**Background**

Builders of pallet conveyor lines need a low driverless vehicle that drives in between the two strands of a chain conveyor, lifts the pallet off the chains and carries it away. It is a latent lifting AGV with a transfer frame on its deck. They build it into their own lines and sometimes change the frame.

**Goals**

- Carry 1000 kg on a 1200 x 1000 mm pallet, with its centre of mass up to 1050 mm above the floor and 100 mm off the middle.
- Lift off or set down within 5 s. Turn the loaded pallet by 90 degrees within 4 s.
- Drive at 1.4 m/s or more. Start at 0.5 m/s² up a 3% slope.
- Run 8 hours at a mean 230 W, on 48 V. One person changes the battery without a hoist.
- Cost at most 9,000 dollars to make, at 300 a year.

**Constraints**

- Conveyor: 850 mm clear between the strands; pallet underside 620 mm above the floor. Keep 20 mm of air below the pallet on the way in, and 20 mm above the chains on the way out.
- Length at most 1250 mm. Empty mass at most 400 kg, for the workshop hoist.
- Floor: steps of 5 mm, dips of 10 mm, some twist.
- Position codes lie on the floor under the vehicle's centre; load codes are under the pallet's middle.
- Pallets lie loose and stay put up to 1 m/s². The vehicle must stop for people ahead without touching them, and meet ISO 3691-4.
- A frame taken off must return to its place without setting up.
- Dry indoor use, 5 to 40 °C.
- The maker has the usual shop of a mobile-robot builder: machining, sheet metal, welding, plastics forming and moulding, printing and assembly. Outside suppliers do castings, forgings, extrusions, gears, heat treatment, coating and circuit boards.

# The design

### What a loose, tall pallet asks

I allow 300 kg for the vehicle, so 1300 kg rolls and weighs 12.8 kN. Rolling takes about 0.2 m/s², a 3% slope 0.3 and the start 0.5. That is 1300 x 1.0 = 1.3 kN of push, or 65 N m at each of two 200 mm wheels.

A load 100 mm off centre tilts the lift with 1 kN m. Braking at 1 m/s² adds about 0.8 kN m.

### Stacking up to 620 mm

The deck's top is at 305 mm. A 10 mm foot plate, 215 mm posts and 60 mm bearers bring the frame to 590 mm. A 75 mm stroke raises it to 665 mm; 60 would leave only 10 mm of air over a dip. The fixed frame covers the height, so the lift stays short enough for a low body.

### The main choices

| Question | Taken | Set aside | Why |
|---|---|---|---|
| Load on the tyres | Unsprung rockers | Sprung drive wheels | Springs giving the tyres 30% of the laden weight push with 3.8 kN; the empty vehicle weighs 3.2 kN and would rise off its castors |
| Front castors | On a beam that rocks | Fixed to the chassis | With two rocker pivots they make four points, and a twisted floor unloads a tyre |
| Lift | One hollow ball screw | Scissor | A scissor's cross shafts and drive would have to keep clear of the cameras' line through the centre |
| Rear guarding | Bumper, and 0.1 m/s in reverse | Second laser scanner | Cost; yet the pallet overhangs the bumper, see the verdicts |
| Covers | Vacuum-formed | Injection-moulded | Tools for covers 738 mm wide don't pay at 300 a year |

### Rockers that share the weight

The wheels' axle line crosses the lift axis, so the vehicle turns on the spot. Each rocker pivots 160 mm behind its wheel and carries a castor at its rear. With the castors trailing and the weight over the axle, the pivots bear 310/470 of the weight and the tyres 190/350 of that: 36%, or 2.3 kN each. This force grows with the load.

The rockers swing 3 degrees and follow a 13 mm dip. The front beam swings 1.5 degrees, which is 480 x sin 1.5 = 12.6 mm between its castors. Rubber buffers end both.

Each wheel has a 750 W servo on a 20:1 reducer: 43 N m rated and 120 peak, against 65 to start. Its brake holds 3.2 x 20 = 64 N m. The reducer's taper rollers carry the wheel. The castors are rated at 600 kg; I estimate 4.1 kN at worst.

Outer ribs of 60 x 30 mm take the pivots' load to the long ribs. At an estimated 7.4 kN, one bends with 7.4 x 155 = 1.15 kN m. On 9,000 mm³ that is 127 MPa, without the floor's help.

### A screw the cameras see through

The 140 x 20 screw has a bore of 100 mm at its narrowest. Two cameras on a mast inside it read floor and pallet. A 400 W motor drives it through 16:1 and 4:1. That gives 3000/64 x 20/60 = 15.6 mm/s. Force is 1.27 x 64 x 2π/0.02 = 25.5 kN, or 19 kN after losses, against 10.9 kN for load, deck and platform. A ball screw runs back, so the motor's brake holds the load, with 30 kN.

Four 40 mm rods in 80 mm bushes take tilt and torque: 1800/4 = 450 N m on 6,280 mm³ is 72 MPa. The screw is rated at 100 kN and its crossed roller bearing at 135 kN.

### Turning without a cable in the deck

A toothed slewing ring on the lift platform carries the deck. The motor gives 200 N m through 206:1, and 380 at peak; the reducer bears 110 x 144/28, or about 565. Pallet and deck have about 225 kg m², so they gain 0.89 rad/s² up to 48 degrees/s. A magnet in the deck marks zero for a switch on the platform, so the deck turns endlessly.

### People ahead and behind

The drivers brake at 0.5 m/s², which the lighter tyre still grips down a 3% slope. From 1.5 m/s, with a pallet that reaches 66 mm beyond the front bumper, that asks 2.83 m, so a field of 3 m. The scanner tilts down by 4 degrees, to meet a person who lies 200 mm high, and at 3 m its beam would be 11 mm above the floor. Its longest field is therefore 1.6 m, and the controller holds the speed to 1.1 m/s; with a pallet on, that must come down to 1.05.

In reverse the bumper trips within 10 mm. The vehicle runs on 10 mm in 0.1 s and brakes in 7: 27 mm of the 45 available.

### Materials and processes

| Pieces | Material | Process, and what it asks |
|---|---|---|
| Floor, ribs | S355 | Laser-cut plate and sawn bar, welded; seats machined afterwards in one clamping, because welding warps them |
| Rockers, castor beam, pads | S355, 15, 20 and 12 mm | Laser-cut flat; both rocker seats bored in one set-up |
| Pivot blocks; guide feet | S355 | Milled; turned |
| Pins, guide rods | Hardened shaft steel | Sawn from ground stock, in stock diameters |
| Lift base, platform, deck spacers | Aluminium 6061-T6 | Laser-cut; bearing seats of the first two milled |
| Gear, pinions | 42CrMo4 | Hobbed, teeth hardened; hubs smaller than the roots |
| Wheels | 6061-T6; polyurethane | Turned; tyre moulded on |
| Deck, frame feet, stop washers | S355 | Laser-cut |
| Frame tubes and caps | S235 | Sawn or laser-cut, welded; tubes vented |
| Shells, fascia | ABS | Vacuum-formed with draft, then routed |
| Corner panels; diffusers | ABS; acrylic | Bent hot; laser-cut |
| Battery tray and retainer, brackets, masts, guard | S235 | Laser-cut, bent or rolled |
| Electronics trays, ducts | Aluminium 5052 | Laser-cut; ducts bent |
| Bumper rails; cover posts | S235; 6061-T6 | Bent bar; turned bar |
| Battery runners; buffers | Acetal; NBR | Laser-cut; die-cut |
| Control and light boards | FR4 | Circuit-board supplier |

Motors, reducers, bearings, screw, castors, battery, drivers, scanner, cameras, controls and bumpers are bought.

### Looms past moving parts

Two ducts carry the looms over the wheels. Six cables cross to moving bodies in free bows: two to the travel motors, two to their brake levers' switches, one to the turn motor and one to the zero switch. The cameras unplug from a coupler below the deck's hole.

### Building and servicing

Weld, machine and coat the chassis. Build the drive units, castor beam and lift aside, and lower each in; the lower electronics tray goes in before the beam. Then come platform, upper tray, drivers, deck, frame, battery, cameras and covers.

Each cover slides off lengthwise after four side screws. Two more free the battery's retainer, and the 19 kg pack draws out rearwards. The frame returns onto a round and a diamond pin.

### Check against the brief

The model that follows has neither the level scanners with their 3 m fields nor the room for a larger battery, which are asked for below. The scanners must be drawn before its release.

| Target | Verdict |
|---|---|
| 1000 kg, 100 mm off centre | To be tested: ribs at 127 MPa, rods at 72; I estimate 170 in the castor beam on a 5 mm step |
| Lift in 5 s | To be timed: the 73 mm between the limit switches take 4.7 s, which leaves 0.3 s for the ramps |
| 90 degrees in 4 s | Met: 2.8 s at rated torque |
| 1.4 m/s | Missed for now: the drives reach 1.57 m/s, but the controller holds 1.1 until the scanners' fields reach 3 m |
| Start up 3% | Torque met. With the load 100 mm behind, the front castors lift at an estimated 1.0 m/s² against 0.8 asked; to be tested |
| 8 h at 230 W, 48 V | Missed over the pack's life: new and drained flat it gives 1920/230 = 8.3 h, and 4% of ageing uses that up. It then needs a top-up at the charging contacts during the shift. Will the buyer accept that? If not, 50 Ah serves until it has aged by 23%, at 24 kg. Bay and vehicle must then grow by about 204/4 = 51 mm, to a length of 1172 mm |
| Battery change by one person | Not shown: the 19 kg are drawn out level, but only 58 mm above the floor. Lifting them from there is to be assessed, or a low cart added; a pack of 24 kg is to be tried |
| 850 mm lane; 1250 mm length | Met: 764 and 1121 mm, frame in line; turned, it sweeps 1102 mm across |
| 20 mm of air | Met on a level floor: 29 mm on the way in and 44 on the way out, between the limit switches. On the way in, a 10 mm dip under the front castors lifts the frame's rear end by 10 x 350/470 = 7.4 mm, which leaves 21.6. Over a 10 mm dip with both front castors in it, the pallet's front edge sinks by 10 x 760/470 = 16 mm. The rear edge sinks by up to 10 x 910/470 = 19.4 mm, which leaves 44 - 19.4 = 24.6 mm. Tyres, guides and frame may so give 4 mm under load, to be measured |
| 400 kg | To be weighed: the pieces come to about 322 kg without cables. That is 22 more than I allow above, and adds 2% to the 1300 kg that rolls. The four M10 eyes bear 230 kg each on upright slings, so any two bear 460 kg; two of M8 would bear 280. The hoist needs a spreader, because leaning slings would press on the deck's edge |
| Dips, twist | Met: 13 mm dip, 12.6 mm across the front |
| Steps of 5 mm | Missed, both from a standstill and rolling: with the load 100 mm ahead, the front castors bear 4.36 + 9.81 x 100/470 = 6.45 kN. Against the edge they ask 6.45 x 19.4/35 = 3.6 kN, and the drivers limit the push to 1300 x 1.1 = 1.4 kN. The control therefore backs off and takes the edge at 0.3 m/s, with 58 J against 6.45 x 5 = 32 J. The loose pallet then shifts: 3.6 kN less 1.4 of push slows 1300 kg by 1.7 m/s², and it stays put up to 1. Larger castor wheels must be worked out, or the buyer asked for ramps at the edges; rolling over is then to be tested |
| Reading codes | To be tested |
| Stop for people, loose pallet | Missed at 1.4 m/s, and with a pallet on at 1.1 too, for which the 1.6 m field is too short; the rest is to be tested. With the load ahead and aside, the lighter tyre may slip from 0.92 m/s². Braking is therefore set to 0.5 m/s²: with 0.3 for the slope that asks 0.8, and leaves 13% for poorer grip. From 1.1 m/s, 1.21 m and 0.34 s take 1.58 m, and the pallet's overhang of 600 - 534 = 66 mm makes that 1.65. The controller must hold 1.05 m/s, which takes 1.53 m. A field of 3 m serves 1.5 m/s: 2.25 m, 0.34 s and the overhang take 2.83 m. If the front edge trips, the brakes close at once: 2 x 64/0.1 = 1.28 kN and rolling slow by 1.2 m/s², which shifts the pallet. Weaker brakes must be chosen; the slope asks only 20 N m of each |
| ISO 3691-4 | Missed, and the rest is to be assessed. Within 0.3 m and to the sides the scanner looks over a lying person, and the gap under the raised deck has no skirt. In reverse the pallet reaches 600 - 587 = 13 mm beyond the bumper, and touches a standing person first. Two level scanners below 200 mm, with 3 m fields and at opposite corners, must guard vehicle and pallet all round, and stop the lift and turntable too; between the strands their fields must shrink to the lane. Their places are still to be drawn, as the round ends, the wheels and the battery stand in their view |
| Frame returns to place | Met: two 8 mm pins in 8.03 mm holes leave 0.03 mm of play, once the holes are reamed in the welded frame |
| 5 to 40 °C | To be tested; there is no fan |
| 9,000 dollars | Not costed, which must be done before release, and the second scanner adds to it; unsprung rockers, stock bar and formed covers serve it |

One more trade-off: the castor beam comes out only after the lift motor.

design.py (build123d, millimetres) builds the pieces and their assembly, and ends with product, the parts list, where each made piece names the folder of its shop programs. Its other words: bodies: what moves as one, the first standing still; joins: how the copies of a body hold; joints: a tree, each at 0 in the pose drawn; stops: copies that meet at the end of a range; couples: gears, screws, belts and cables; rolls: how it runs on the floor; cables: drawn only; order: each copy with the way it comes from, and how far; show: about six seconds of the product at work; along: threaded on before the wire is fixed; carries: the load of its use; yearly: how many are made in a year; spec: the ratings, loads, sizes and flows of such a product; drives: what moves each axis; tools: tool points with their payload; unit: two parts of one bought reducer or screw. Part 1 of 4:

FILE: design.py
"""Latent lifting AGV with a conveyor transfer frame. The front is -y; the origin lies on the floor under the lift axis."""
import functools
import math
from collections import namedtuple

from build123d import *


# ---- Covers: straight sides, and ends that are arcs about the turning centre
SHELL_BOTTOM, SHELL_KNEE, SHELL_TOP = 55, 190, 272
SHELL_ROWS = [(SHELL_BOTTOM, 521, 369), (SHELL_KNEE, 515, 363), (SHELL_TOP, 491, 359)]  # height, end radius, half width
SHELL_CORNER, SHELL_EDGE, SHELL_WALL, SHELL_SEAM = 80, 9, 3.5, 1
ROOF_Z = SHELL_TOP - SHELL_WALL  # a formed top stays up to 7 thick, and then still clears the deck by 19.5; it is drawn as thin as the walls
LEAN = math.degrees(math.atan2(SHELL_ROWS[0][1] - SHELL_ROWS[1][1], SHELL_KNEE - SHELL_BOTTOM))
ROUTED_R = 6  # inside corners of routed windows
ARCH_R = 112
SLOT_BOTTOM, SLOT_TOP, SLOT_END, SLOT_BLEND, BROW_BOTTOM = 182, 259, 308, 30, 249
CHEEK_FOOT_X, CHEEK_TOP_X, BROW_X, BROW_STEP = 123, 190, 133, 12
WINDOW = [(175, 99), (331, 99), (331, 159), (205, 159)]  # x, z
LIGHT_NOTCH_X, LIGHT_GAP = (158, 354), 1.5
CHEEK_ANGLE = 30  # panels and lights face this far round from the nose; u runs across that view
PANEL_OUTLINE = [(-107, 92), (95, 92), (95, 166), (-65, 166)]  # u, z; its rim lies behind the shell
LIGHT_U, LIGHT_BOTTOM, LIGHT_HEIGHT, LIGHT_TAB, LIGHT_BACK = (-107, 115), 56, 25, 11, 484
LIGHT_MID_U, LIGHT_SCREW_PITCH, LIGHT_THREAD, LIGHT_ROOM, LIGHT_BOARD = 4, 192, 10, 13, (204, 22)
OPENING_HALF, OPENING_Y, OPENING_R = 186, (-213, 272), 25  # the lift rises through it
CHARGER_NOTCH = (124, 122)  # width and top
GLUE = 0.1
FASCIA_WALL, FASCIA_END, FASCIA_WING, FASCIA_LAP, SHELF_Z = 3, 285, 345, 9, SHELL_KNEE
FASCIA_TOP = ROOF_Z - 5  # room for its thicker top
SLOT_BACK = [(-340, -200), (-340, -312), (-45, -407), (45, -407), (340, -312), (340, -200)]
PANEL_Z, PANEL_THICK = 130, 4
BUTTON_ANGLES, BUTTON_HOLE = (-4.7, 1.1, 6.9), 22.5
STOP_ANGLE = BUTTON_ANGLES[1]
EYE_Z, EYE_HOLE = 160, 12.5
EYE_LENGTH = 70  # the sensor with its plug, which reach in under the scanner
SCANNER_Y, SCANNER_Z, SCANNER_SIDE, SCANNER_BODY = -452, 172, 70, 38
SCANNER_TILT = 4  # nose down: its beam is 200 high at 0.3 m ahead of the bumper, 180 at the end of its shortest field and 110 at its longest
# Each cover slides off lengthwise under the lowered deck, once its four side screws are out
COVER_BRACKET_Y, COVER_SCREW_PITCH, COVER_SCREW_Z, COVER_HOLE = (-240, 264), 60, 85, 6.6
COVER_SCREW_Y = [[y + s * COVER_SCREW_PITCH / 2 for s in (-1, 1)] for y in COVER_BRACKET_Y]
DUCT_X, DUCT_Z, DUCT_WIDTH, DUCT_LENGTH, COVER_POST_Y = 320, 228, 56, 504, 240  # the ducts carry the looms over the wheels, and the roof slides on them
COVER_POSTS = [(x, y) for y in (-COVER_POST_Y, COVER_POST_Y) for x in (-DUCT_X, DUCT_X)]

# ---- Chassis
FLOOR_Z, PLATE = 30, 10
FLOOR_TOP = FLOOR_Z + PLATE
FLOOR_R, FLOOR_HALF, FLOOR_CORNER = 518, 366, 77
WHEEL_NOTCH_X, WHEEL_NOTCH_HALF, CAMERA_HOLE, SERVICE_HOLE = 270, 108, 60, 76
PIVOT_X, PIVOT_Y, PIVOT_Z = 310, 160, 120
RIB_WIDTH, RIB_HEIGHT, LONG_RIB_X, LONG_RIB_LENGTH = 20, 35, 145, 880
RIB_TOP = FLOOR_TOP + RIB_HEIGHT
# The outer ribs and the rear cross rib are one bar's width, and make one beam from pivot to pivot. Each end is welded to its long rib:
# the bevel along its top is filled, and a fillet of 6 runs up both sides. A lift of 1000 kg ranges the beam by 460 N m, or 24 MPa.
CROSS_RIB_WIDTH, CROSS_RIB_HEIGHT, CROSS_RIB_LENGTH, CROSS_RIB_Y, WELD_BEVEL = 60, 30, 2 * LONG_RIB_X - RIB_WIDTH, (-250, PIVOT_Y + 5), 8  # the rear one stands clear of the lift gear
OUTER_RIB_X, OUTER_RIB_WIDTH, OUTER_RIB_LENGTH = LONG_RIB_X + RIB_WIDTH / 2, CROSS_RIB_WIDTH, 195
BLOCK_SEAT_X, BLOCK_Z = 265, FLOOR_TOP + CROSS_RIB_HEIGHT - 3  # the faced end of an outer rib
# Tooling holes through each long and outer rib and the floor: pins in them place the rib for welding, and screws then hold the chassis on the mill
LONG_RIB_TOOLING, OUTER_RIB_TOOLING, TOOLING_HOLE, TOOLING_SINK = (-300, 0, 300), (20, 85), 6.6, (14, 7)  # along the rib; the counterbores of a long rib
RAIL_THICK, RAIL_HEIGHT, RAIL_Z, RAIL_END = 4, 25, 29, 115
BUMPER_THICK, BUMPER_Z, BUMPER_HEIGHT = 12, 28, 26
# The rear bumper alone guards in reverse. It trips within 10 and gives 35 more, and it leads the bearers' corners by 33.
REAR_BUMPER_DEPTH, BUMPER_TAB, BUMPER_TAB_R, BUMPER_TAB_ANGLES = 65, (24, 3), 505, (-36, -12, 12, 36)  # its steel tabs are screwed under the floor
FRONT_EYE, REAR_EYE, EYE_BOLT_SHANK, EYE_WASHER = (105, -487), (340, 336), 17, 4  # outside the deck and the battery's way: only the covers come off to hoist it
EYE_BOLTS = [(s * x, y) for x, y in (FRONT_EYE, REAR_EYE) for s in (-1, 1)]
CASTOR_X, CASTOR_Y = 240, (-330, 330)  # the front pair is on the castor beam; the rear pair is on the rockers, with all its screws behind the travel motors
CASTORS = [(x, y) for y in CASTOR_Y for x in (-CASTOR_X, CASTOR_X)]
CASTOR_HEIGHT, CASTOR_WHEEL, CASTOR_WIDTH, CASTOR_TRAIL, CASTOR_PLATE, CASTOR_BOLTS, CASTOR_HOLE = 110, 80, 68, 20, (84, 84, 10), (64, 64), 150
STAND, STAND_BEND = 6, 8  # the bent stands of the covers, cameras, scanner and limit switches

# ---- Drive units
# A rocker on each side shares its pivot's load between the drive wheel and the rear castor. The tyres bear 37% of the weight:
# 2400 N each with 1000 kg, and a castor 2000 to 2100 N. The swing lets a wheel follow a dip or a sill of 13 mm.
# With 1000 kg 100 off centre and 1050 high, the weight stays ahead of the pivots up to 1.0 m/s2, and at rest up to 199 off centre.
# A start at 0.5 m/s2 up a slope of 3% asks 0.8; with a load on, the drivers' torque limit holds the tyres' push to 1.1, of which rolling takes 0.2.
WHEEL_D, WHEEL_WIDTH, WHEEL_X, RIM_D = 200, 50, 328, 180
AXLE_Z = WHEEL_D / 2
HUB_DISH, HUB_WEB, HUB_SEAT, HUB_PILOT, HUB_BORE, HUB_PCD = 164, (-10, 8), -6, 63, 30, 50
HUB_HOLES, HUB_HOLE_D, HUB_HOLE_PCD = 6, 32, 116
MOTOR_SLOPE, REDUCER_PILOT, REDUCER_PCD = 15, 85, 105
ROCKER_X, ROCKER_THICK, ROCKER_R, ROCKER_BELLY, ROCKER_TAIL, SWING = 286, 15, 66, 82, (274, 362), 3
TAIL_CREST, TAIL_TOP, TAIL_TIP = (250, 320), 196, 170  # the castor stands inboard and twists the rocker, so its tail is deep where the pad's welds begin
BUFFER_D, BUFFER_THICK, BUFFER_Y = 30, 8, (-135, 250)
CASTOR_PAD_THICK, CASTOR_PAD_X = 12, (-44, 72)  # from the castor; +x is outboard
PIN_D, PIN_SEAT, PIN_GROOVE = 25, 25.03, (7, 1.5)  # ground h6 shafting, as sold; width and depth of the set screw's groove
BLOCK_LENGTH, BLOCK_CHEEK, BLOCK_FLOOR, BLOCK_TOP, BLOCK_BOLT_PITCH = 80, 14, 10, 145, (32, 38)
PIVOT_BUSH_D, PIVOT_BUSH_FLANGE, PIVOT_BUSH_PCD, END_PLAY = 35, 65, 50, 0.2
BUSH_FLANGE_THICK, BUSH_PLAY = 10, 0.08  # pivot and guide bushes

# ---- Castor beam
# The front castors share a beam that rocks in a third pivot block. The chassis so stands on three points, and a twisted floor takes no load off a tyre.
# The swing lets one castor stand 12 mm above the other; past that, a buffer over a long rib takes the beam.
BEAM_Y, BEAM_THICK, BEAM_SWING = -322, 20, 1.5
BEAM_BOSS, BEAM_CREST, BEAM_TAIL, BEAM_TIP, BEAM_ROOT = (40, 55, 123), (200, 150), (190, 282), 134, 10  # half width, belly and back; x, z; x from and to
BEAM_FACE, BEAM_PIVOT_Z = BEAM_Y - BEAM_THICK / 2, FLOOR_TOP + PIVOT_Z - BLOCK_Z
BEAM_BLOCK_Y = BEAM_FACE - BUSH_FLANGE_THICK + PIVOT_X - ROCKER_X - ROCKER_THICK
BEAM_SLOT_HALF, BEAM_GAP = 118, 4  # the block and the beam's belly pass through the lower tray

# ---- Lift and turntable
STROKE, LEAD, SCREW_D, SCREW_BORE = 75, 20, 140, 110
MODULE, GEAR_TEETH, RING_TEETH, BACKLASH = 2.5, 100, 144, 0.1
Drive = namedtuple("Drive", "frame barrel pilot pcd bolt collar shaft key keyway teeth hub hub_length length washer")  # a reducer, and its pinion
LIFT = Drive(frame=60, barrel=35, pilot=40, pcd=52, bolt=5, collar=17, shaft=14, key=5, keyway=9.3, teeth=25, hub=30, hub_length=12, length=34, washer=(18, 5.5, 2))
TURN = Drive(frame=80, barrel=50, pilot=60, pcd=70, bolt=6, collar=25, shaft=20, key=6, keyway=12.8, teeth=28, hub=40, hub_length=16, length=38, washer=(28, 6.6, 3))
LIFT_PINION_Y, TURN_PINION_Y = -MODULE * (GEAR_TEETH + LIFT.teeth) / 2, MODULE * (RING_TEETH + TURN.teeth) / 2
SERVO_SIDE, SERVO_SHOULDER, SERVO_THREAD, SERVO_POCKET, HUB_ROOT = 60, 5, 12, (TURN.frame + 4, 10), 1.5
BASE_SIZE, BASE_NOTCH, BASE_THICK, BASE_BORE, RECESS = (358, 440), (244, 25), 15, 190, 4
SEAT_PLAY = 0.15  # in the large milled seats of the bought rings, which their screws then hold
BASE_TOP = RIB_TOP + BASE_THICK
BASE_BOLTS = [(x, y) for x in (-LONG_RIB_X, LONG_RIB_X) for y in (-205, -100, 100, 205)]
BASE_DOWEL_Y, DOWEL_D, DOWEL_LENGTH, DOWEL_TIGHT, DOWEL_FREE, DOWEL_DEPTH = 70, 8, 20, 7.98, 8.03, 12  # each pair is one round pin and one diamond pin
BEARING_BORE, BEARING_SPLIT, BEARING_D, BEARING_WIDTH, BEARING_INNER_PCD, BEARING_OUTER_PCD = 115, 178, 240, 28, 139, 217  # RU178
BEARING_Z, BEARING_SEAT = BASE_TOP - RECESS, BEARING_D + SEAT_PLAY
SCREW_Z, SCREW_TOP = BEARING_Z + BEARING_WIDTH, 291
GEAR_Z, GEAR_FACE, GEAR_HUB, GEAR_BORE, GEAR_SPIGOT, COUNTERBORE = 52, 20, 160, 100, 6, (14, 9)
PLATFORM_Z, PLATFORM_THICK, PLATFORM_HALF, PLATFORM_Y, PLATFORM_NOSE = 205, 20, 179, (-205, 188), 46
PLATFORM_TOP = PLATFORM_Z + PLATFORM_THICK
# Four pillars in long bronze bushes take the turntable's torque and the load's tilt. At 1800 N m (1000 kg, 100 off centre, braking)
# a pillar bends with 72 MPa, a bush bears 11 MPa, and a foot's screw is pulled with 4 kN.
GUIDES = [(x, y) for y in (-152, 152) for x in (-146, 146)]
ROD_D, ROD_PRESS, ROD_STOP = 40, 39.95, 4  # ground h6 shafting, as sold; it is pressed in from above, down to its foot's floor, which is so thick
GUIDE_FLANGE, GUIDE_FLANGE_D = 66, 88  # across the flats and the corners, on foot and bush
GUIDE_FOOT_THICK, GUIDE_FOOT_BOSS, GUIDE_FOOT_HEIGHT, GUIDE_FOOT_PITCH = 12, 52, 39, 50
GUIDE_SPIGOT, GUIDE_SEAT, GUIDE_RELIEF, PRESS_LEAD_IN = (40, 10), 40.03, (25, 0.5), 2  # diameter and length; the lead-in has 15 degrees
BUSH_D, BUSH_PILOT, BUSH_PITCH, BUSH_LENGTH = 50, 4, 48, PLATFORM_Z - BASE_TOP - GUIDE_FOOT_HEIGHT
GUIDE_TOP, STOP_WASHER = PLATFORM_Z + BUSH_PILOT + STROKE, (48, 8)
NUT_PILOT, NUT_PCD = 170, 198
SLEW_BORE, SLEW_SPLIT, SLEW_INNER_PCD, SLEW_OUTER_PCD, SLEW_RING, SLEW_STEP = 224, 286, 252, 320, 35, 9
SLEW_Z, SLEW_RACE, ROLLER = PLATFORM_TOP - RECESS, 15, 7
NUT_SEAT, SLEW_SEAT = NUT_PILOT + SEAT_PLAY, SLEW_SPLIT + SEAT_PLAY
SPACER_Z = SLEW_Z + SLEW_STEP + SLEW_RING
ZERO_SWITCH, ZERO_GAP, ZERO_POCKET, MAGNET, MAGNET_HOLE = (-70, -188), 5, (25, 15), (10, 4.5), 10.1  # a magnetic switch, blind to the steel deck in which its magnet is bonded
SWITCH_LENGTH, SWITCH_GAP, SWITCH_LEAD, SWITCH_SETTING = 80, 2, 1, 3
FLAG_AT, FLAG_FLATS, FLAG_LENGTH = (-157, -107), 13, 90
LIMIT_SWITCH_Z = [PLATFORM_Z - FLAG_LENGTH + lift for lift in (SWITCH_LEAD, STROKE - SWITCH_LEAD)]  # the flag's end trips them just short of the stops
GUARD_Z, GUARD_END, GUARD_STEP, GUARD_SCREW = (212, 289), 182, 199, (208, 220)  # the guard of the turn pinion; y and z of its screws
# The cameras stand on a mast in the hollow screw. A second mast stays in the chassis, and holds the loom's ends up in a coupler:
# the cameras' own leads plug into it from above, 37 under the deck's top, and come out with their mast.
CAMERA_SIDE, CAMERA_Z, LEAD_MAST_GAP, COUPLER_SIZE, COUPLER_SPAN = 40, (90, 245), 5, (28, 14), (-12, 25)

# ---- Deck and transfer frame
DECK_Z, DECK_R, DECK_HALF, DECK_CORNER = 295, 476, 352, 75
DECK_TOP = DECK_Z + PLATE
SPACER_THICK = (DECK_Z - SPACER_Z) / 2  # two rings, cut from the lift base's plate
DECK_HOLE, SPACER_D, HEAD_HOLE = 110, (290, 350), 24  # the last gives a key its way to the screws below
FRAME_X, FRAME_TOP, FRAME_POST_Y, TIE_Z = 180, 590, (-350, 0, 350), 415
POST_SIDE, BEARER_SIDE, BEARER_LENGTH, TUBE_WALL, TUBE_R = 40, 60, 1020, 3, 5
FOOT_SIZE = (104, 780)
FOOT_BOLTS = [(41, y) for y in FRAME_POST_Y] + [(-41, -295), (-41, 295)]  # +x is outboard
FOOT_DOWEL, VENT = (-41, 230), 5
FRAME_POST_LENGTH = FRAME_TOP - BEARER_SIDE - DECK_TOP - PLATE

# ---- Electrics
SHEET, SHEET_BEND, BOARD_THICK = 3, 3, 1.6
# The battery draws out rearwards on two runners, over the bumper and under the lowered deck. Its plugs and its handle are on its rear face.
# Two screws free its retainer, which takes the charging block with it.
BATTERY_Y, BATTERY_SIZE, BATTERY_PLAY = 371, (244, 204, 193), 1
BATTERY_BOSS, BATTERY_HANDLE = (-36, -16, 29, 98, 138), (120, 146, 184, 8)  # x from and to, depth, z from and to; width, z from and to, bar
RUNNER_WIDTH, RUNNER_HEIGHT, RUNNER_END, RUNNER_STOP, RUNNER_RAMP, RUNNER_PITCH, RUNNER_SUNK = 20, 15, 126, (14, 20), (14, 4), (196, 140), 1
BATTERY_Z, BATTERY_BACK = FLOOR_TOP + SHEET + RUNNER_HEIGHT, BATTERY_Y + BATTERY_SIZE[1] / 2
TRAY_HALF, TRAY_FOOT, TRAY_LIP, TRAY_WIDTH, TRAY_BOLTS = (BATTERY_SIZE[0] + SHEET) / 2 + BATTERY_PLAY, 48, 110, 190, (120, 140)
PAD_SIZE, PAD_SQUEEZED, PAD_PITCH, PAD_Z = (30, 50, 6), 4, 132, 92
RETAINER_Y, RETAINER_END, RETAINER_TOP, RETAINER_WIDTH, RETAINER_PITCH = BATTERY_BACK + PAD_SQUEEZED, 505, 122, 172, 152
DRIVER_AT, DRIVER_BOLTS, DRIVER_CASE = (BATTERY_Y, 128), (178, 70), (164, 100, 48)  # y, z
LOWER_TRAY_Y, LOWER_TRAY_HALF, UPPER_TRAY_Y, UPPER_TRAY_HALF, PILLAR_LENGTH = (-402, -224), 172, (-362, -224), 160, 125
LOWER_TRAY_TOP = RIB_TOP + SHEET
UPPER_TRAY_TOP = LOWER_TRAY_TOP + PILLAR_LENGTH + SHEET
PILLAR_Y, LOWER_TRAY_BOLT_Y = (-236, -350), -390
CLINCH, STUD_LENGTH = {4: (5.4, 7.9)}, 12  # a clinch nut's shank and body
EAR = 3  # the mounting feet of the bought units
POWER_Y, POWER_Z = -370, 132  # fuses and contactor stand in one line at the tray's front edge, open to the hand once the front cover is off
UNITS = {  # x, y, screw pitch in x and y
    "Converter": (-80, -257, 98, 0), "Contactor": (75, POWER_Y, 58, 36), "Fuse holder": (-85, POWER_Y, 76, 36), "Precharge module": (85, -258, 0, 50),
    "Wireless client": (85, -254, 84, 0), "Speaker": (85, -326, 46, 46), "Computer": (225, -117, 56, 116), "Safety relay": (-225, -117, 56, 116)}
LOWER_UNITS, UPPER_UNITS, FLOOR_UNITS = list(UNITS)[:4], list(UNITS)[4:6], list(UNITS)[6:]
PLUG = {"travel": (26, 60), "servo": (22, 45), "phases": (20, 30), "power": (18, 30), "data": (14, 28), "signal": (10, 18)}  # diameter and length, plugged in
BOARD_AT, BOARD_SIZE, BOARD_BOLTS, BOARD_STANDOFF, STANDOFF_D = (-55, -293), (150, 110), (140, 100), 10, 4.2
CHARGER_Y, CHARGER_DEPTH, CHARGER_BOLT_PITCH, CHARGER_PLUG_X = RETAINER_Y + SHEET, 36, (76, 36), 47  # the charger's head reaches it over the bumper
PLUGS = {  # the control board's sockets, from its middle
    "drive bus": (-52, 46), "lower limit": (-33, 46), "upper limit": (-18, 46), "deck zero": (-3, 46), "light 4": (12, 46), "light 3": (26, 46), "rear button": (44, 46),
    "front buttons": (-46, -46), "light 1": (-26, -46), "obstacle": (-12, -46), "computer": (6, -46), "light 2": (24, -46), "supply": (50, -46),
    "safety": (66, 12), "speaker": (66, -18)}
LIGHT_PLUG_X, LIGHT_PLUG_Y, PLUG_HEIGHT = -60, -6, 7
CLIP_REACH, CLIP_THICK, CLIP_RISE = 11, 0.8, 3
CAMERA_DROP, CAMERA_LEAD_X, CAMERA_LOOP_Z = (21, -35), (78, 108), 285  # the loom is tied down the second mast, and clipped to the floor under the gear
CLIPS = [(-CAMERA_DROP[0], -58, 180), (46, CAMERA_DROP[1], 90), *((x, y, 0) for x in CAMERA_LEAD_X for y in (-110, -170))]  # x, y, turn

# ---- Threads and screws: metric coarse pitch, clearance hole, socket key, cap head, button head
PITCH = {3: 0.5, 4: 0.7, 5: 0.8, 6: 1, 8: 1.25, 10: 1.5}
CORE = {3: 2.5, 4: 3.3, 5: 4.2, 6: 5, 8: 6.8, 10: 8.5}
CLEAR = {3: 3.4, 4: 4.5, 5: 5.5, 6: 6.6, 8: 9, 10: 11}
KEY = {3: 2.5, 4: 3, 5: 4, 6: 5, 8: 6, 10: 8}
CAP_HEAD = {3: 5.5, 4: 7, 5: 8.5, 6: 10, 8: 13, 10: 16}
BUTTON_HEAD = {3: 5.7, 4: 7.6, 5: 9.5, 6: 10.5, 8: 14}
SUNK = 2.24  # ISO 10642 head, in diameters
FIT, LEAD_IN = 0.03, 0.5  # play off the shaft of a spigot; chamfer at its mouth

UP = (Align.CENTER, Align.CENTER, Align.MIN)
CUT = Mode.SUBTRACT
SIDES = (-1, 1)
ABOVE, BELOW, FRONT, REAR, RIGHT, LEFT = (0, 0, 1), (0, 0, -1), (0, -1, 0), (0, 1, 0), (-1, 0, 0), (1, 0, 0)


def ring_of(pcd, count, start=0.0, at=(0, 0)):
    return [(at[0] + pcd / 2 * math.cos(a), at[1] + pcd / 2 * math.sin(a)) for a in (math.radians(start + 360 * k / count) for k in range(count))]


def grid_of(pitch, at=(0, 0)):
    return sorted({(at[0] + i * pitch[0] / 2, at[1] + j * pitch[1] / 2) for i in SIDES for j in SIDES})


def facing(point, way, across=None):
    """A place at point whose z points along way."""
    return Plane(origin=point, z_dir=way, x_dir=across).location


def barrel(d, z0, z1, mode=Mode.ADD):
    with Locations((0, 0, z0)):
        Cylinder(d / 2, z1 - z0, align=UP, mode=mode)


def block(x0, x1, y0, y1, z0, z1, mode=Mode.ADD):
    with Locations((x0, y0, z0)):
        Box(x1 - x0, y1 - y0, z1 - z0, align=Align.MIN, mode=mode)


def holes(points, d, z0, z1):
    with Locations(*points):
        barrel(d, z0, z1, CUT)


def sink(d, wide):
    """A 90 degree countersink or lead-in, down from the current places."""
    with Locations((0, 0, -(wide - d) / 2)):
        Cone(d / 2, wide / 2, (wide - d) / 2, align=UP, mode=CUT)


def mouths(points, d, z, way=1):
    """Lead-in chamfers on bores that open upwards at z, or downwards."""
    with Locations(*(facing((x, y, z), (0, 0, way)) for x, y in points)):
        sink(d, d + 2 * LEAD_IN)


def plugs(sockets):
    """Keyed sockets with their plugs in them: (kind, point, way)."""
    for kind, point, way in sockets:
        d, length = PLUG[kind]
        with Locations(facing(point, way)):
            barrel(d + 2, -10, 3)
            barrel(d, 0, length)


def blind(d, depth):
    """A hole down from the current places, which ends in the drill's point."""
    barrel(d, -depth, 0, CUT)
    with Locations((0, 0, -depth)):
        Cone(0, d / 2, 0.3 * d, align=(Align.CENTER, Align.CENTER, Align.MAX), mode=CUT)


def tapped(d, depth):
    """A blind thread down from the current places, drilled three pitches deeper."""
    barrel(d, -depth, 0, CUT)
    barrel(CORE[d], -depth - 3 * PITCH[d], 0, CUT)


def plan(radius, half, corner, z=0):
    with BuildSketch(Plane.XY.offset(z)) as s:
        Circle(radius)
        Rectangle(2 * half, 3 * radius, mode=Mode.INTERSECT)
        fillet(s.vertices(), corner)
    return s.sketch


def rounded(points, radius, plane=Plane.XY):
    """A polygon with round corners; a third number gives a corner a radius of its own."""
    with BuildSketch(plane) as s:
        Polygon(*(point[:2] for point in points), align=None)
        for u, v, *own in points:
            if own or radius:
                fillet(s.vertices().sort_by_distance((u, v, 0))[0], own[0] if own else radius)
    return s.sketch


def corners(x0, x1, y0, y1):
    return [(x0, y0), (x1, y0), (x1, y1), (x0, y1)]


def panel(x0, x1, y0, y1, radius, plane=Plane.XY):
    return rounded(corners(x0, x1, y0, y1), radius, plane)


def teeth(count):
    """An involute spur gear's outline, 20 degrees, with a tooth on +x."""
    pitch_r, angle = MODULE * count / 2, math.radians(20)
    base_r, tip_r, root_r = pitch_r * math.cos(angle), pitch_r + MODULE, pitch_r - 1.25 * MODULE
    involute = lambda r: math.tan(a := math.acos(min(base_r / r, 1))) - a
    half = lambda r: (math.pi * MODULE / 2 - BACKLASH) / (2 * pitch_r) + involute(pitch_r) - involute(r)
    polar = lambda r, a: (r * math.cos(a), r * math.sin(a))
    foot_r, step = pitch_r - 0.85 * MODULE, 2 * math.pi / count
    root_half = half(foot_r) + 0.22 * MODULE / root_r
    with BuildLine() as tooth:
        for way in SIDES:
            ThreePointArc(*(polar(r, way * half(r)) for r in (foot_r, pitch_r, tip_r)))
            Line(polar(foot_r, way * half(foot_r)), polar(root_r, way * root_half))
        Line(polar(tip_r, -half(tip_r)), polar(tip_r, half(tip_r)))
        Line(polar(root_r, root_half), polar(root_r, step - root_half))
    return Face(Wire([edge.rotate(Axis.Z, 360 * k / count) for k in range(count) for edge in tooth.edges()]))


def folded(line, width, thick=SHEET, radius=SHEET_BEND):
    """Sheet bent along a middle line of (y, z) points, as wide as width in x, with round corners."""
    with BuildPart() as p:
        with BuildSketch(Plane.YZ.offset(-width / 2)):
            with BuildLine():
                FilletPolyline(*line, radius=radius + thick / 2)
            trace(line_width=thick)
        extrude(amount=width, dir=(1, 0, 0))
        fillet([e for e in p.edges() if any(math.dist((e.center().Y, e.center().Z), end) < 0.01 for end in (line[0], line[-1]))], 4)
    return p.part


def stand(line, width, bolts, openings=(), size=5):
    """A stiff angle whose foot takes countersunk screws; openings: (x, z, diameter, play each way in z) in its upright."""
    with BuildPart() as p:
        add(folded(line, width, STAND, STAND_BEND))
        holes(bolts, CLEAR[size], 0, STAND)
        with Locations(*((x, y, STAND) for x, y in bolts)):
            sink(CLEAR[size], SUNK * size)
        for x, z, d, play in openings:
            with BuildSketch(Plane.XZ.offset(-line[1][0])), Locations((x, z)):
                SlotCenterToCenter(2 * play, d, rotation=90) if play else Circle(d / 2)
            extrude(amount=STAND, both=True, mode=CUT)
    return p.part


# ======== Covers
def cheek(side, end=-1):
    """The view square onto a corner: x is u, y is height. end: -1 front, 1 rear."""
    s, c = math.sin(math.radians(CHEEK_ANGLE)), math.cos(math.radians(CHEEK_ANGLE))
    return Plane(origin=(0, 0, 0), x_dir=(-end * c, side * s, 0), z_dir=(side * s, end * c, 0))


def flank(side):
    """The view square onto a side."""
    return Plane(origin=(0, 0, 0), x_dir=(0, side, 0), z_dir=(side, 0, 0))


def nose(end):
    """The view square onto an end."""
    return Plane(origin=(0, 0, 0), x_dir=(-end, 0, 0), z_dir=(0, end, 0))


def handed(points, side):
    return [(side * x, *rest) for x, *rest in points][::side]


def skirt(z):
    """End radius and half width of the skin below the knee."""
    return [size - (z - SHELL_BOTTOM) * math.tan(math.radians(LEAN)) for size in SHELL_ROWS[0][1:]]


def skirt_plan(z, inset):
    return plan(*(size - inset for size in skirt(z)), SHELL_CORNER - inset, z)


@functools.cache
def skin(inset=0.0):
    (z0, *knee), (z1, *top) = SHELL_ROWS[1:]
    slopes = [(a - b) / (z1 - z0) for a, b in zip(knee, top)]
    crown = plan(*(size + inset * (k - math.hypot(1, k)) for size, k in zip(top, slopes)), SHELL_CORNER - inset, z1 - inset)
    with BuildPart() as p:
        loft([skirt_plan(FLOOR_Z, inset), skirt_plan(SHELL_KNEE, inset), crown], ruled=True)
        fillet(p.faces().sort_by(Axis.Z)[-1].edges(), SHELL_EDGE - inset)
    return p.part


PANEL_R = skirt(PANEL_Z)[0] - SHELL_WALL - GLUE
BELOW_RIM, SLOT_LAP_X = 28, 336  # cuts run out below the rim; the slot is cut from the nose, and on from each side


def cheek_x(z):
    """Where the red cheek's slanted edge stands at that height."""
    return CHEEK_FOOT_X + (z - SHELL_BOTTOM) * (CHEEK_TOP_X - CHEEK_FOOT_X) / (SLOT_BOTTOM - SHELL_BOTTOM)


MOUTH = [(cheek_x(BELOW_RIM), BELOW_RIM), (CHEEK_TOP_X, SLOT_BOTTOM), (SLOT_LAP_X, SLOT_BOTTOM), (SLOT_LAP_X, SLOT_TOP), (BROW_X + BROW_STEP, SLOT_TOP), (BROW_X, BROW_BOTTOM)]
SLOT_SIDE = [(-415, SLOT_BOTTOM), (-SLOT_END, SLOT_BOTTOM, SLOT_BLEND), (-SLOT_END, SLOT_TOP), (-415, SLOT_TOP)]  # y, z
LIGHT_NOTCH = corners(*LIGHT_NOTCH_X, BELOW_RIM, LIGHT_BOTTOM + LIGHT_HEIGHT + LIGHT_GAP)


def shell_cuts(end):
    """The routed openings of one shell, each as (view, outline, corner radius, depth at which it starts)."""
    cuts = [(nose(end), handed(outline, side), radius, 350) for side in SIDES for outline, radius in ((WINDOW, ROUTED_R), (LIGHT_NOTCH, 4.5))]
    if end > 0:
        return [*cuts, (nose(end), corners(-CHARGER_NOTCH[0] / 2, CHARGER_NOTCH[0] / 2, BELOW_RIM, CHARGER_NOTCH[1]), ROUTED_R, 350)]
    return [*cuts, (nose(end), MOUTH + handed(MOUTH, -1), ROUTED_R, 330), *((flank(side), handed(SLOT_SIDE, side), ROUTED_R, 250) for side in SIDES)]


def shell(end):
    """One vacuum-formed half of the red body."""
    with BuildPart() as p:
        add(skin())
        add(skin(SHELL_WALL), mode=CUT)
        block(-400, 400, *sorted((end * SHELL_SEAM / 2, end * 600)), SHELL_BOTTOM, 300, Mode.INTERSECT)
        extrude(panel(-OPENING_HALF, OPENING_HALF, *OPENING_Y, OPENING_R, Plane.XY.offset(250)), 40, mode=CUT)
        with BuildSketch(Plane.YZ):
            with Locations((0, AXLE_Z)):
                Circle(ARCH_R)
                Rectangle(2 * ARCH_R, AXLE_Z, align=(Align.CENTER, Align.MAX))
        extrude(amount=400, both=True, mode=CUT)
        for view, outline, radius, start in shell_cuts(end):
            extrude(rounded(outline, radius, view.offset(start)), 200, dir=view.z_dir, mode=CUT)
        with Locations(*(facing((0, y, COVER_SCREW_Z), (1, 0, 0)) for y in COVER_SCREW_Y[end > 0])):
            barrel(COVER_HOLE, -400, 400, CUT)
    return p.part


def make_front_shell():
    return shell(-1)


def make_rear_shell():
    return shell(1)


@functools.cache
def fascia_body(inset=0.0):
    """The chin and shelf, with the back wall of the scanner slot standing on them."""
    gap = SHELL_WALL + GLUE + inset
    with BuildSketch(Plane.XY.offset(SHELF_Z - inset)) as foot:
        Polygon(*SLOT_BACK, align=None)
        fillet(foot.vertices(), 25)
        offset(amount=-inset)
    with BuildPart() as p:
        loft([skirt_plan(FLOOR_Z, gap), skirt_plan(SHELF_Z - inset, gap)], ruled=True)
        extrude(foot.sketch, FASCIA_TOP - SHELF_Z, dir=(0, 0, 1), taper=3)
        shelf, top = (p.faces().filter_by(Plane.XY).sort_by(Axis.Z)[k] for k in (1, 2))
        fillet([*shelf.outer_wire().edges(), *top.edges()], 7 - inset)
        fillet(p.faces().filter_by(Plane.XY).sort_by(Axis.Z)[1].inner_wires()[0].edges(), 3 + inset)
    return p.part


FASCIA_BAND = SLOT_BOTTOM - 12
FASCIA_CUT, FASCIA_CUT_R = [(cheek_x(BELOW_RIM) + FASCIA_LAP, BELOW_RIM), (385, BELOW_RIM), (385, FASCIA_BAND), (cheek_x(FASCIA_BAND) + FASCIA_LAP, FASCIA_BAND)], 12
# The scanner's notch runs out through the back wall, so that the cover draws off forwards; the scanner's bracket closes it
SCANNER_NOTCH, SCANNER_NOTCH_R = (-SCANNER_SIDE / 2 - 3, SCANNER_SIDE / 2 + 3, SCANNER_Y - SCANNER_SIDE / 2 - 5, -380), 11
AT_EYE = Pos(0, SHELL_WALL + GLUE - skirt(EYE_Z)[0], EYE_Z) * Rot(90 - LEAN, 0, 0)


def make_fascia():
    with BuildPart() as p:
        add(fascia_body())
        add(fascia_body(FASCIA_WALL), mode=CUT)
        block(-400, 400, -600, -FASCIA_END, SHELL_BOTTOM, 300, Mode.INTERSECT)
        for side in SIDES:  # room for the corner panels and lights
            extrude(rounded(handed(FASCIA_CUT, side), FASCIA_CUT_R, nose(-1).offset(FASCIA_WING)), 200, dir=(0, -1, 0), mode=CUT)
        extrude(panel(*SCANNER_NOTCH, SCANNER_NOTCH_R, Plane.XY.offset(SHELF_Z - 10)), 100, mode=CUT)
        with Locations(AT_EYE):
            barrel(EYE_HOLE, -10, 10, CUT)
    return p.part


def on_panel(angle, depth=0.0):
    """A place on a corner panel, so many degrees round from its middle, z outwards."""
    return Pos(0, 0, -PANEL_R) * Rot(0, angle, 0) * Pos(0, 0, PANEL_R - depth)


def panel_outline(hand):
    return handed([(u, z - PANEL_Z) for u, z in PANEL_OUTLINE], hand)


def corner_panel(hand, angles):
    with BuildPart() as p:
        with BuildSketch(Plane.XZ):
            with Locations((0, -PANEL_R)):
                Circle(PANEL_R)
                Circle(PANEL_R - PANEL_THICK, mode=CUT)
            Rectangle(300, 100, mode=Mode.INTERSECT)
        extrude(amount=60, both=True)
        spread = lambda u, z: (PANEL_R + z) * math.tan(math.asin(u / (PANEL_R - PANEL_THICK / 2)))  # its edges stand square to the face
        loft([rounded([(spread(u, z), v) for u, v in panel_outline(hand)], 5, Plane.XY.offset(z)) for z in (-25, 5)], mode=Mode.INTERSECT)
        with Locations(*(on_panel(hand * a) for a in angles)):
            barrel(BUTTON_HOLE, -10, 10, CUT)
    return p.part


def make_button_panel():
    return corner_panel(-1, BUTTON_ANGLES)


def make_stop_panel():
    return corner_panel(1, [STOP_ANGLE])


LIGHT_Z = LIGHT_BOTTOM + LIGHT_HEIGHT / 2
LIGHT_R = skirt(LIGHT_Z)[0]


def make_diffuser():
    """x is u and -y the way out. It is the same either way up, so one piece serves all four corners."""
    (r, half), behind = skirt(LIGHT_Z), SHELL_WALL + GLUE
    with BuildPart() as p:
        with BuildSketch():
            add(plan(r + 1, half + 1, SHELL_CORNER + 1).rotate(Axis.Z, -CHEEK_ANGLE))
            add(panel(*LIGHT_U, -600, -LIGHT_BACK, 0), mode=Mode.INTERSECT)
        extrude(amount=LIGHT_HEIGHT / 2, both=True)
        with BuildSketch():  # tabs that are bonded behind the shell
            add(plan(r - behind, half - behind, SHELL_CORNER - behind).rotate(Axis.Z, -CHEEK_ANGLE))
            add(panel(LIGHT_U[0] - LIGHT_TAB, LIGHT_U[1] + LIGHT_TAB, -600, -LIGHT_BACK, 0), mode=Mode.INTERSECT)
        extrude(amount=LIGHT_HEIGHT / 2, both=True)
        room = LIGHT_SCREW_PITCH / 2 - 7  # the LEDs' light mixes in it
        extrude(panel(LIGHT_MID_U - room, LIGHT_MID_U + room, -LIGHT_BACK - LIGHT_ROOM, 0, 4), LIGHT_HEIGHT, both=True, mode=CUT)
        with Locations(*(facing((LIGHT_MID_U + s * LIGHT_SCREW_PITCH / 2, -LIGHT_BACK, 0), (0, 1, 0)) for s in SIDES)):
            tapped(3, LIGHT_THREAD)
    return p.part


def make_light_board():
    with BuildPart() as p:
        Box(*LIGHT_BOARD, BOARD_THICK, align=UP)
        holes(grid_of((LIGHT_SCREW_PITCH, 0)), 3.2, 0, BOARD_THICK)
    return p.part


def tapped_rod(d, length, top, bottom):
    """A round bar on z = 0 with lead-ins, and a blind thread (size, depth) in its top and maybe its bottom."""
    with BuildPart() as p:
        barrel(d, 0, length)
        chamfer(p.edges().filter_by(GeomType.CIRCLE), 1)
        with Locations((0, 0, length)):
            tapped(*top)
        if bottom:
            with Locations(Rot(180, 0, 0)):
                tapped(*bottom)
    return p.part


END_THREAD = (8, 20)
RODS = {  # diameter, length, thread at the top and at the bottom
    "cover_post": (16, DUCT_Z - FLOOR_TOP, (5, 12), END_THREAD),
    "guide_rod": (ROD_D, GUIDE_TOP - BASE_TOP - ROD_STOP, END_THREAD, END_THREAD),
    "pivot_pin": (PIN_D, BLOCK_LENGTH, END_THREAD, None)}  # its thread takes a puller


def make_cover_post():
    return tapped_rod(*RODS["cover_post"])


DUCT = [(s * (DUCT_WIDTH - SHEET) / 2, z) for s, z in ((-1, ROOF_Z - DUCT_Z), (-1, SHEET / 2), (1, SHEET / 2), (1, ROOF_Z - DUCT_Z))]
DUCT_BOLTS = grid_of((2 * COVER_POST_Y, 0))


def make_cable_duct():
    """Its x runs along the robot."""
    with BuildPart() as p:
        add(folded(DUCT, DUCT_LENGTH))
        holes(DUCT_BOLTS, CLEAR[5], 0, SHEET)
    return p.part


def wall_inside(z):
    """How far out the side wall's inner face stands at that height."""
    return skirt(z)[1] - SHELL_WALL


COVER_BRACKET_TOP, COVER_BRACKET_WIDTH, COVER_BRACKET_BOLTS = 98, COVER_SCREW_PITCH + 20, grid_of((COVER_SCREW_PITCH, 0), (0, 340))
COVER_BRACKET = [(330, STAND / 2), *((wall_inside(z) - STAND / 2, z - FLOOR_TOP) for z in (FLOOR_TOP + STAND / 2, COVER_BRACKET_TOP))]
COVER_BRACKET_TAPS = [Pos(x, wall_inside(COVER_SCREW_Z), COVER_SCREW_Z - FLOOR_TOP) * Rot(LEAN - 90, 0, 0) for x, _ in COVER_BRACKET_BOLTS]


def make_cover_bracket():
    with BuildPart() as p:
        add(stand(COVER_BRACKET, COVER_BRACKET_WIDTH, COVER_BRACKET_BOLTS))
        with Locations(*COVER_BRACKET_TAPS):
            barrel(5, -STAND - 1, 1, CUT)
    return p.part


# ======== Chassis
def unit_bolts(*names):
    return [at for name in names for at in grid_of(UNITS[name][2:], UNITS[name][:2])]


MAST_WIDTH, MAST_END, MAST_BOLTS = 30, 47, grid_of((16, 0), (0, 40))  # all within the screw's bore: the cameras' mast lifts out through the deck
MAST_FLOOR_BOLTS = MAST_BOLTS + [(x, -y - LEAD_MAST_GAP) for x, y in MAST_BOLTS]
SCANNER_FOOT_END, SCANNER_FOOT_BOLTS = -375, grid_of((44, 0), (0, -385))
BEAM_BLOCK_BOLTS, BEAM_BLOCK_DOWELS = (grid_of((across, BLOCK_BOLT_PITCH[0]), (0, BEAM_BLOCK_Y)) for across in (BLOCK_BOLT_PITCH[1], 0))
BRACKET_FLOOR_BOLTS = [(s * y, middle + x) for middle in COVER_BRACKET_Y for s in SIDES for x, y in COVER_BRACKET_BOLTS]
RUNNER_BOLTS, RETAINER_BOLTS = grid_of(RUNNER_PITCH, (0, BATTERY_Y)), grid_of((RETAINER_PITCH, 0), (0, RETAINER_END - 11))
BUMPER_BOLTS, BUMPER_TAB_Z = [ring_of(2 * BUMPER_TAB_R, 1, 90 + angle)[0] for angle in BUMPER_TAB_ANGLES], RAIL_Z - BUMPER_TAB[1]
STAND_BOLTS, CLIP_BOLTS = BRACKET_FLOOR_BOLTS + SCANNER_FOOT_BOLTS, [ring_of(2 * CLIP_REACH, 1, turn, (x, y))[0] for x, y, turn in CLIPS]
FLOOR_TOOLING = [(s * x, y) for s in SIDES for x, y in [(LONG_RIB_X, y) for y in LONG_RIB_TOOLING] + [(OUTER_RIB_X + x, PIVOT_Y) for x in OUTER_RIB_TOOLING]]

FLOOR_TAPS = {10: EYE_BOLTS, 8: BEAM_BLOCK_BOLTS, 6: grid_of(TRAY_BOLTS, (0, BATTERY_Y)) + RETAINER_BOLTS, 5: STAND_BOLTS + RUNNER_BOLTS,
              4: CLIP_BOLTS + MAST_FLOOR_BOLTS + BUMPER_BOLTS + unit_bolts(*FLOOR_UNITS)}


def make_floor():
    with BuildPart() as p:
        with BuildSketch():
            add(plan(FLOOR_R, FLOOR_HALF, FLOOR_CORNER))
            with GridLocations(2 * (WHEEL_NOTCH_X + 100), 0, 2, 1):
                RectangleRounded(200, 2 * WHEEL_NOTCH_HALF, 10, mode=CUT)
            with Locations(*CASTORS):
                Circle(CASTOR_HOLE / 2, mode=CUT)
            Circle(CAMERA_HOLE / 2, mode=CUT)
            with Locations((0, LIFT_PINION_Y)):  # to grease the lift gear, and take off its pinion and motor
                Circle(SERVICE_HOLE / 2, mode=CUT)
        extrude(amount=PLATE)
        for d, points in FLOOR_TAPS.items():
            holes(points, d, 0, PLATE)
        holes(FLOOR_TOOLING, TOOLING_HOLE, 0, PLATE)
        holes(BEAM_BLOCK_DOWELS, DOWEL_TIGHT, 0, PLATE)
        holes(COVER_POSTS, CLEAR[8], 0, PLATE)
        with Locations(*(facing((x, y, 0), (0, 0, -1)) for x, y in COVER_POSTS)):
            sink(CLEAR[8], SUNK * 8)
    return p.part


LONG_RIB_TAPS = {10: (sorted({y for _, y in BASE_BOLTS}), 20), 6: ([*PILLAR_Y, LOWER_TRAY_BOLT_Y], 13)}  # places along y, depth


def dowel_holes(points, z):
    with Locations(*((x, y, z) for x, y in points)):
        blind(DOWEL_TIGHT, DOWEL_DEPTH)


def make_long_rib():
    with BuildPart() as p:
        Box(RIB_WIDTH, LONG_RIB_LENGTH, RIB_HEIGHT, align=UP)
        for d, (places, depth) in LONG_RIB_TAPS.items():
            with Locations(*((0, y, RIB_HEIGHT) for y in places)):
                tapped(d, depth)
        dowel_holes([(0, BASE_DOWEL_Y)], RIB_HEIGHT)
        tooling = [(0, y) for y in LONG_RIB_TOOLING]
        holes(tooling, TOOLING_HOLE, 0, RIB_HEIGHT)
        holes(tooling, TOOLING_SINK[0], RIB_HEIGHT - TOOLING_SINK[1], RIB_HEIGHT)
    return p.part


def make_cross_rib():
    with BuildPart() as p:
        Box(CROSS_RIB_LENGTH, CROSS_RIB_WIDTH, CROSS_RIB_HEIGHT, align=UP)
        chamfer(p.edges().filter_by(Axis.Y).group_by(Axis.Z)[-1], WELD_BEVEL)
    return p.part


BLOCK_BOLTS, BLOCK_DOWELS, BLOCK_THREAD = grid_of(BLOCK_BOLT_PITCH), grid_of((BLOCK_BOLT_PITCH[0], 0)), 17


def make_outer_rib():
    with BuildPart() as p:
        half, seat, middle = OUTER_RIB_WIDTH / 2, BLOCK_Z - FLOOR_TOP, PIVOT_X - OUTER_RIB_X
        block(0, OUTER_RIB_LENGTH, -half, half, 0, CROSS_RIB_HEIGHT)
        chamfer(p.edges().filter_by(Axis.Y).group_by(Axis.Z)[-1].sort_by(Axis.X)[0], WELD_BEVEL)
        block(BLOCK_SEAT_X - OUTER_RIB_X, OUTER_RIB_LENGTH, -half, half, seat, CROSS_RIB_HEIGHT, CUT)
        with Locations(*((middle + x, y, seat) for x, y in BLOCK_BOLTS)):
            tapped(8, BLOCK_THREAD)
        dowel_holes([(middle + x, y) for x, y in BLOCK_DOWELS], seat)
        holes([(x, 0) for x in OUTER_RIB_TOOLING], TOOLING_HOLE, 0, CROSS_RIB_HEIGHT)
    return p.part


def band(inner, thick, end):
    """A strip round the front half of the floor, so far out from its edge."""
    with BuildSketch() as s:
        add(plan(FLOOR_R + inner + thick, FLOOR_HALF + inner + thick, FLOOR_CORNER + inner + thick))
        add(plan(FLOOR_R + inner, FLOOR_HALF + inner, FLOOR_CORNER + inner), mode=CUT)
        add(panel(-500, 500, -600, -end, 0), mode=Mode.INTERSECT)
    return s.sketch


def make_bumper_rail():
    with BuildPart() as p:
        extrude(band(0, RAIL_THICK, RAIL_END), RAIL_HEIGHT, dir=(0, 0, 1))
    return p.part


def cushion(depth):
    """What lies on a bumper rail: so deep along the line of travel, and thin along the flanks."""
    with BuildPart() as p:
        out = RAIL_THICK + BUMPER_THICK
        extrude(Pos(0, BUMPER_THICK - depth) * plan(FLOOR_R + out, FLOOR_HALF + out, FLOOR_CORNER + out), BUMPER_HEIGHT, dir=(0, 0, 1))
        fillet(p.edges().filter_by(Axis.Z, reverse=True), 8)
        extrude(band(RAIL_THICK, 2 * depth, RAIL_END + 3), BUMPER_HEIGHT, dir=(0, 0, 1), mode=Mode.INTERSECT)
    return p.part


def make_safety_edge():
    return cushion(BUMPER_THICK)


def make_rear_bumper():
    with BuildPart() as p:
        add(cushion(REAR_BUMPER_DEPTH))
        (width, thick), under, floor = BUMPER_TAB, BUMPER_TAB_Z - BUMPER_Z, FLOOR_Z - BUMPER_Z
        with Locations(*(Rot(0, 0, angle) * Pos(0, -BUMPER_TAB_R) for angle in BUMPER_TAB_ANGLES)):
            block(-width / 2, width / 2, BUMPER_TAB_R - FLOOR_R - 3 * RAIL_THICK, width / 2, under, under + thick)
            barrel(width - 4, under, floor)
            barrel(CLEAR[4], under, floor, CUT)
            with Locations(facing((0, 0, under), BELOW)):
                sink(CLEAR[4], SUNK * 4)
    return p.part


def make_lifting_eye():
    with BuildPart() as p:
        barrel(10, -EYE_BOLT_SHANK, 0)
        barrel(25, 0, 8)
        with Locations(facing((0, 0, 22.5), (0, 1, 0))):
            Torus(17.5, 5)
    return p.part


CASTOR_UNDER = CASTOR_HEIGHT - CASTOR_PLATE[2]


def make_castor_plate():
    with BuildPart() as p:
        width, length, thick = CASTOR_PLATE
        extrude(panel(-width / 2, width / 2, -length / 2, length / 2, 8, Plane.XY.offset(CASTOR_UNDER)), thick)
        barrel(76, CASTOR_UNDER - 6, CASTOR_UNDER)
        barrel(36, CASTOR_UNDER - 13, CASTOR_UNDER)
        holes(grid_of(CASTOR_BOLTS), 8, CASTOR_UNDER, CASTOR_HEIGHT)
    return p.part


def make_castor_fork():
    with BuildPart() as p:
        top, axle = CASTOR_UNDER - 6.05, CASTOR_WHEEL / 2
        barrel(80, top - 10, top)
        extrude(rounded([(-26, top - 5), (CASTOR_TRAIL - 15, axle - 15), (CASTOR_TRAIL + 15, axle - 15), (CASTOR_TRAIL + 15, top - 5)], 3, Plane.YZ), 5.9, both=True)
        barrel(36.1, top - 7, top, CUT)
        with Locations(facing((0, CASTOR_TRAIL, axle), (1, 0, 0))):
            barrel(15.1, -10, 10, CUT)
    return p.part


def make_castor_wheels():
    with BuildPart() as p:
        half = CASTOR_WIDTH / 2
        barrel(CASTOR_WHEEL, -half, half)
        barrel(CASTOR_WHEEL, -6, 6, CUT)
        fillet(p.edges().filter_by(GeomType.CIRCLE), 4)
        barrel(15, -half, half)
        barrel(54, half - 2, half, CUT)
        barrel(54, -half, 2 - half, CUT)
    return p.part


# ======== Drive units
HUB_BOLTS, HUB_JACKS, HUB_HOLE_AT = ring_of(HUB_PCD, 8, 22.5), ring_of(HUB_PCD, 2), ring_of(HUB_HOLE_PCD, HUB_HOLES, 15)
HUB_SECTION = [  # radius, z; the robot lies towards -z
    (HUB_BORE / 2, HUB_SEAT), (HUB_PILOT / 2, HUB_SEAT), (HUB_PILOT / 2, HUB_WEB[0] + LEAD_IN), (HUB_PILOT / 2 + LEAD_IN, HUB_WEB[0]),
    (HUB_DISH / 2 - 4, HUB_WEB[0]), (HUB_DISH / 2, HUB_WEB[0] - 4), (HUB_DISH / 2, -WHEEL_WIDTH / 2), (RIM_D / 2, -WHEEL_WIDTH / 2),
    (RIM_D / 2, WHEEL_WIDTH / 2), (HUB_DISH / 2, WHEEL_WIDTH / 2), (HUB_DISH / 2, HUB_WEB[1] + 4), (HUB_DISH / 2 - 4, HUB_WEB[1]), (HUB_BORE / 2, HUB_WEB[1])]


def make_wheel_hub():
    with BuildPart() as p:
        revolve(rounded(HUB_SECTION, 0, Plane.XZ), Axis.Z)
        holes(HUB_HOLE_AT, HUB_HOLE_D, *HUB_WEB)
        holes(HUB_BOLTS, CLEAR[6], *HUB_WEB)
        holes(HUB_JACKS, 6, *HUB_WEB)  # M6 jacking threads, to press the wheel off its pilot
    return p.part


def make_tyre():
    with BuildPart() as p:
        Cylinder(WHEEL_D / 2, WHEEL_WIDTH)
        fillet(p.edges().filter_by(GeomType.CIRCLE), 4)
        Cylinder(RIM_D / 2, WHEEL_WIDTH, mode=CUT)
    return p.part


def swung(u, z, angle, pivot=(PIVOT_Y, PIVOT_Z)):
    """Where a point comes to when it swings about the rocker's pivot, or the beam's."""
    c, s, (u0, z0) = math.cos(math.radians(angle)), math.sin(math.radians(angle)), pivot
    return u0 + (u - u0) * c - (z - z0) * s, z0 + (u - u0) * s + (z - z0) * c


REDUCER_BOLTS, PIVOT_BUSH_BOLTS = ring_of(REDUCER_PCD, 8, 22.5), ring_of(PIVOT_BUSH_PCD, 6)
ROCKER_SEATS = {REDUCER_PILOT: (0, AXLE_Z), PIVOT_BUSH_D: (PIVOT_Y, PIVOT_Z)}
ROCKER_BOLTS, ROCKER_TAPS = ring_of(REDUCER_PCD, 8, 22.5 + MOTOR_SLOPE, (0, AXLE_Z)), ring_of(PIVOT_BUSH_PCD, 6, 0, (PIVOT_Y, PIVOT_Z))
TOE, HEEL = ([swung(y + s * BUFFER_D / 2, FLOOR_TOP + BUFFER_THICK, way * SWING) for s in SIDES] for y, way in zip(BUFFER_Y, SIDES))  # they meet the buffers flat
TAIL_Z = CASTOR_HEIGHT + CASTOR_PAD_THICK


def make_rocker():
    """Its x is the robot's y, and its y the height. It is the same from both faces, so it serves both sides."""
    with BuildPart() as p:
        (root, end), back = ROCKER_TAIL, AXLE_Z + ROCKER_R - 4
        with BuildSketch():
            Polygon(*TOE, (0, TOE[1][1]), (PIVOT_Y - 45, ROCKER_BELLY), (PIVOT_Y + 37, ROCKER_BELLY), *HEEL,
                    (root, TAIL_Z), (end, TAIL_Z), (end, TAIL_TIP), *((y, TAIL_TOP) for y in reversed(TAIL_CREST)),
                    (PIVOT_Y, back), (0, back), (TOE[0][0], ROCKER_BELLY), align=None)
            with Locations((0, AXLE_Z)):
                Circle(ROCKER_R)
        extrude(amount=ROCKER_THICK)
        fillet([e for e in p.edges().filter_by(Axis.Z) if math.dist(tuple(e.center())[:2], (root, TAIL_Z)) < 0.01], 10)
        for d, at in ROCKER_SEATS.items():
            holes([at], d, 0, ROCKER_THICK)
            mouths([at], d, ROCKER_THICK)
            mouths([at], d, 0, -1)
        holes(ROCKER_BOLTS, CLEAR[8], 0, ROCKER_THICK)
        holes(ROCKER_TAPS, 6, 0, ROCKER_THICK)
    return p.part


BEAM_SEAT = (0, BEAM_PIVOT_Z)
BEAM_TAPS = ring_of(PIVOT_BUSH_PCD, 6, 0, BEAM_SEAT)
BEAM_HEEL = [swung(LONG_RIB_X + s * BUFFER_D / 2, LOWER_TRAY_TOP + BUFFER_THICK, BEAM_SWING, BEAM_SEAT) for s in SIDES]  # it meets its buffer flat


def make_castor_beam():
    """Its x is the robot's, and its y the height. It dips under the lift motor, and rises over the long ribs to the castors' pads."""
    with BuildPart() as p:
        (boss, belly, back), (root, end) = BEAM_BOSS, BEAM_TAIL
        arm = [(boss, belly), *BEAM_HEEL, (root, TAIL_Z, BEAM_ROOT), (end, TAIL_Z), (end, BEAM_TIP), BEAM_CREST, (boss, back, BEAM_ROOT)]
        extrude(rounded(arm + handed(arm, -1), 0), BEAM_THICK)
        holes([BEAM_SEAT], PIVOT_BUSH_D, 0, BEAM_THICK)
        mouths([BEAM_SEAT], PIVOT_BUSH_D, BEAM_THICK)
        mouths([BEAM_SEAT], PIVOT_BUSH_D, 0, -1)
        holes(BEAM_TAPS, 6, 0, BEAM_THICK)
    return p.part


def make_castor_pad():
    with BuildPart() as p:
        extrude(panel(*CASTOR_PAD_X, -CASTOR_PLATE[1] / 2, CASTOR_PLATE[1] / 2, 8), CASTOR_PAD_THICK)
        holes(grid_of(CASTOR_BOLTS), CLEAR[8], 0, CASTOR_PAD_THICK)
    return p.part


BLOCK_GAP, BLOCK_HEIGHT, SET_SCREW_X = BLOCK_LENGTH - 2 * BLOCK_CHEEK, BLOCK_TOP - BLOCK_Z, (BLOCK_LENGTH - BLOCK_CHEEK) / 2


def make_pivot_block():
    """A fork; +x is outboard."""
    with BuildPart() as p:
        half, pin = BLOCK_LENGTH / 2, PIVOT_Z - BLOCK_Z
        Box(BLOCK_LENGTH, OUTER_RIB_WIDTH, BLOCK_HEIGHT, align=UP)
        block(-BLOCK_GAP / 2, BLOCK_GAP / 2, -half, half, BLOCK_FLOOR, BLOCK_HEIGHT, CUT)
        chamfer(p.edges().filter_by(Axis.Y).group_by(Axis.Z)[-1].sort_by(Axis.X)[1:3], 2 * LEAD_IN)
        with Locations(facing((half, 0, pin), (1, 0, 0))):
            barrel(PIN_SEAT, -BLOCK_LENGTH, 0, CUT)
            sink(PIN_SEAT, PIN_SEAT + 2 * LEAD_IN)
        holes([(SET_SCREW_X, 0)], 6, pin, BLOCK_HEIGHT)
        holes(BLOCK_DOWELS, DOWEL_FREE, 0, BLOCK_FLOOR)
        holes(BLOCK_BOLTS, CLEAR[8], 0, BLOCK_FLOOR)
        with Locations(*((x, y, BLOCK_FLOOR) for x, y in BLOCK_BOLTS)):
            sink(CLEAR[8], SUNK * 8)
    return p.part


def make_pivot_pin():
    with BuildPart() as p:
        (width, depth), middle = PIN_GROOVE, BLOCK_LENGTH / 2 + SET_SCREW_X
        add(tapped_rod(*RODS["pivot_pin"]))
        with Locations((0, 0, middle - width / 2)):
            add(tube(PIN_D + 2, PIN_D - 2 * depth, width), mode=CUT)
    return p.part
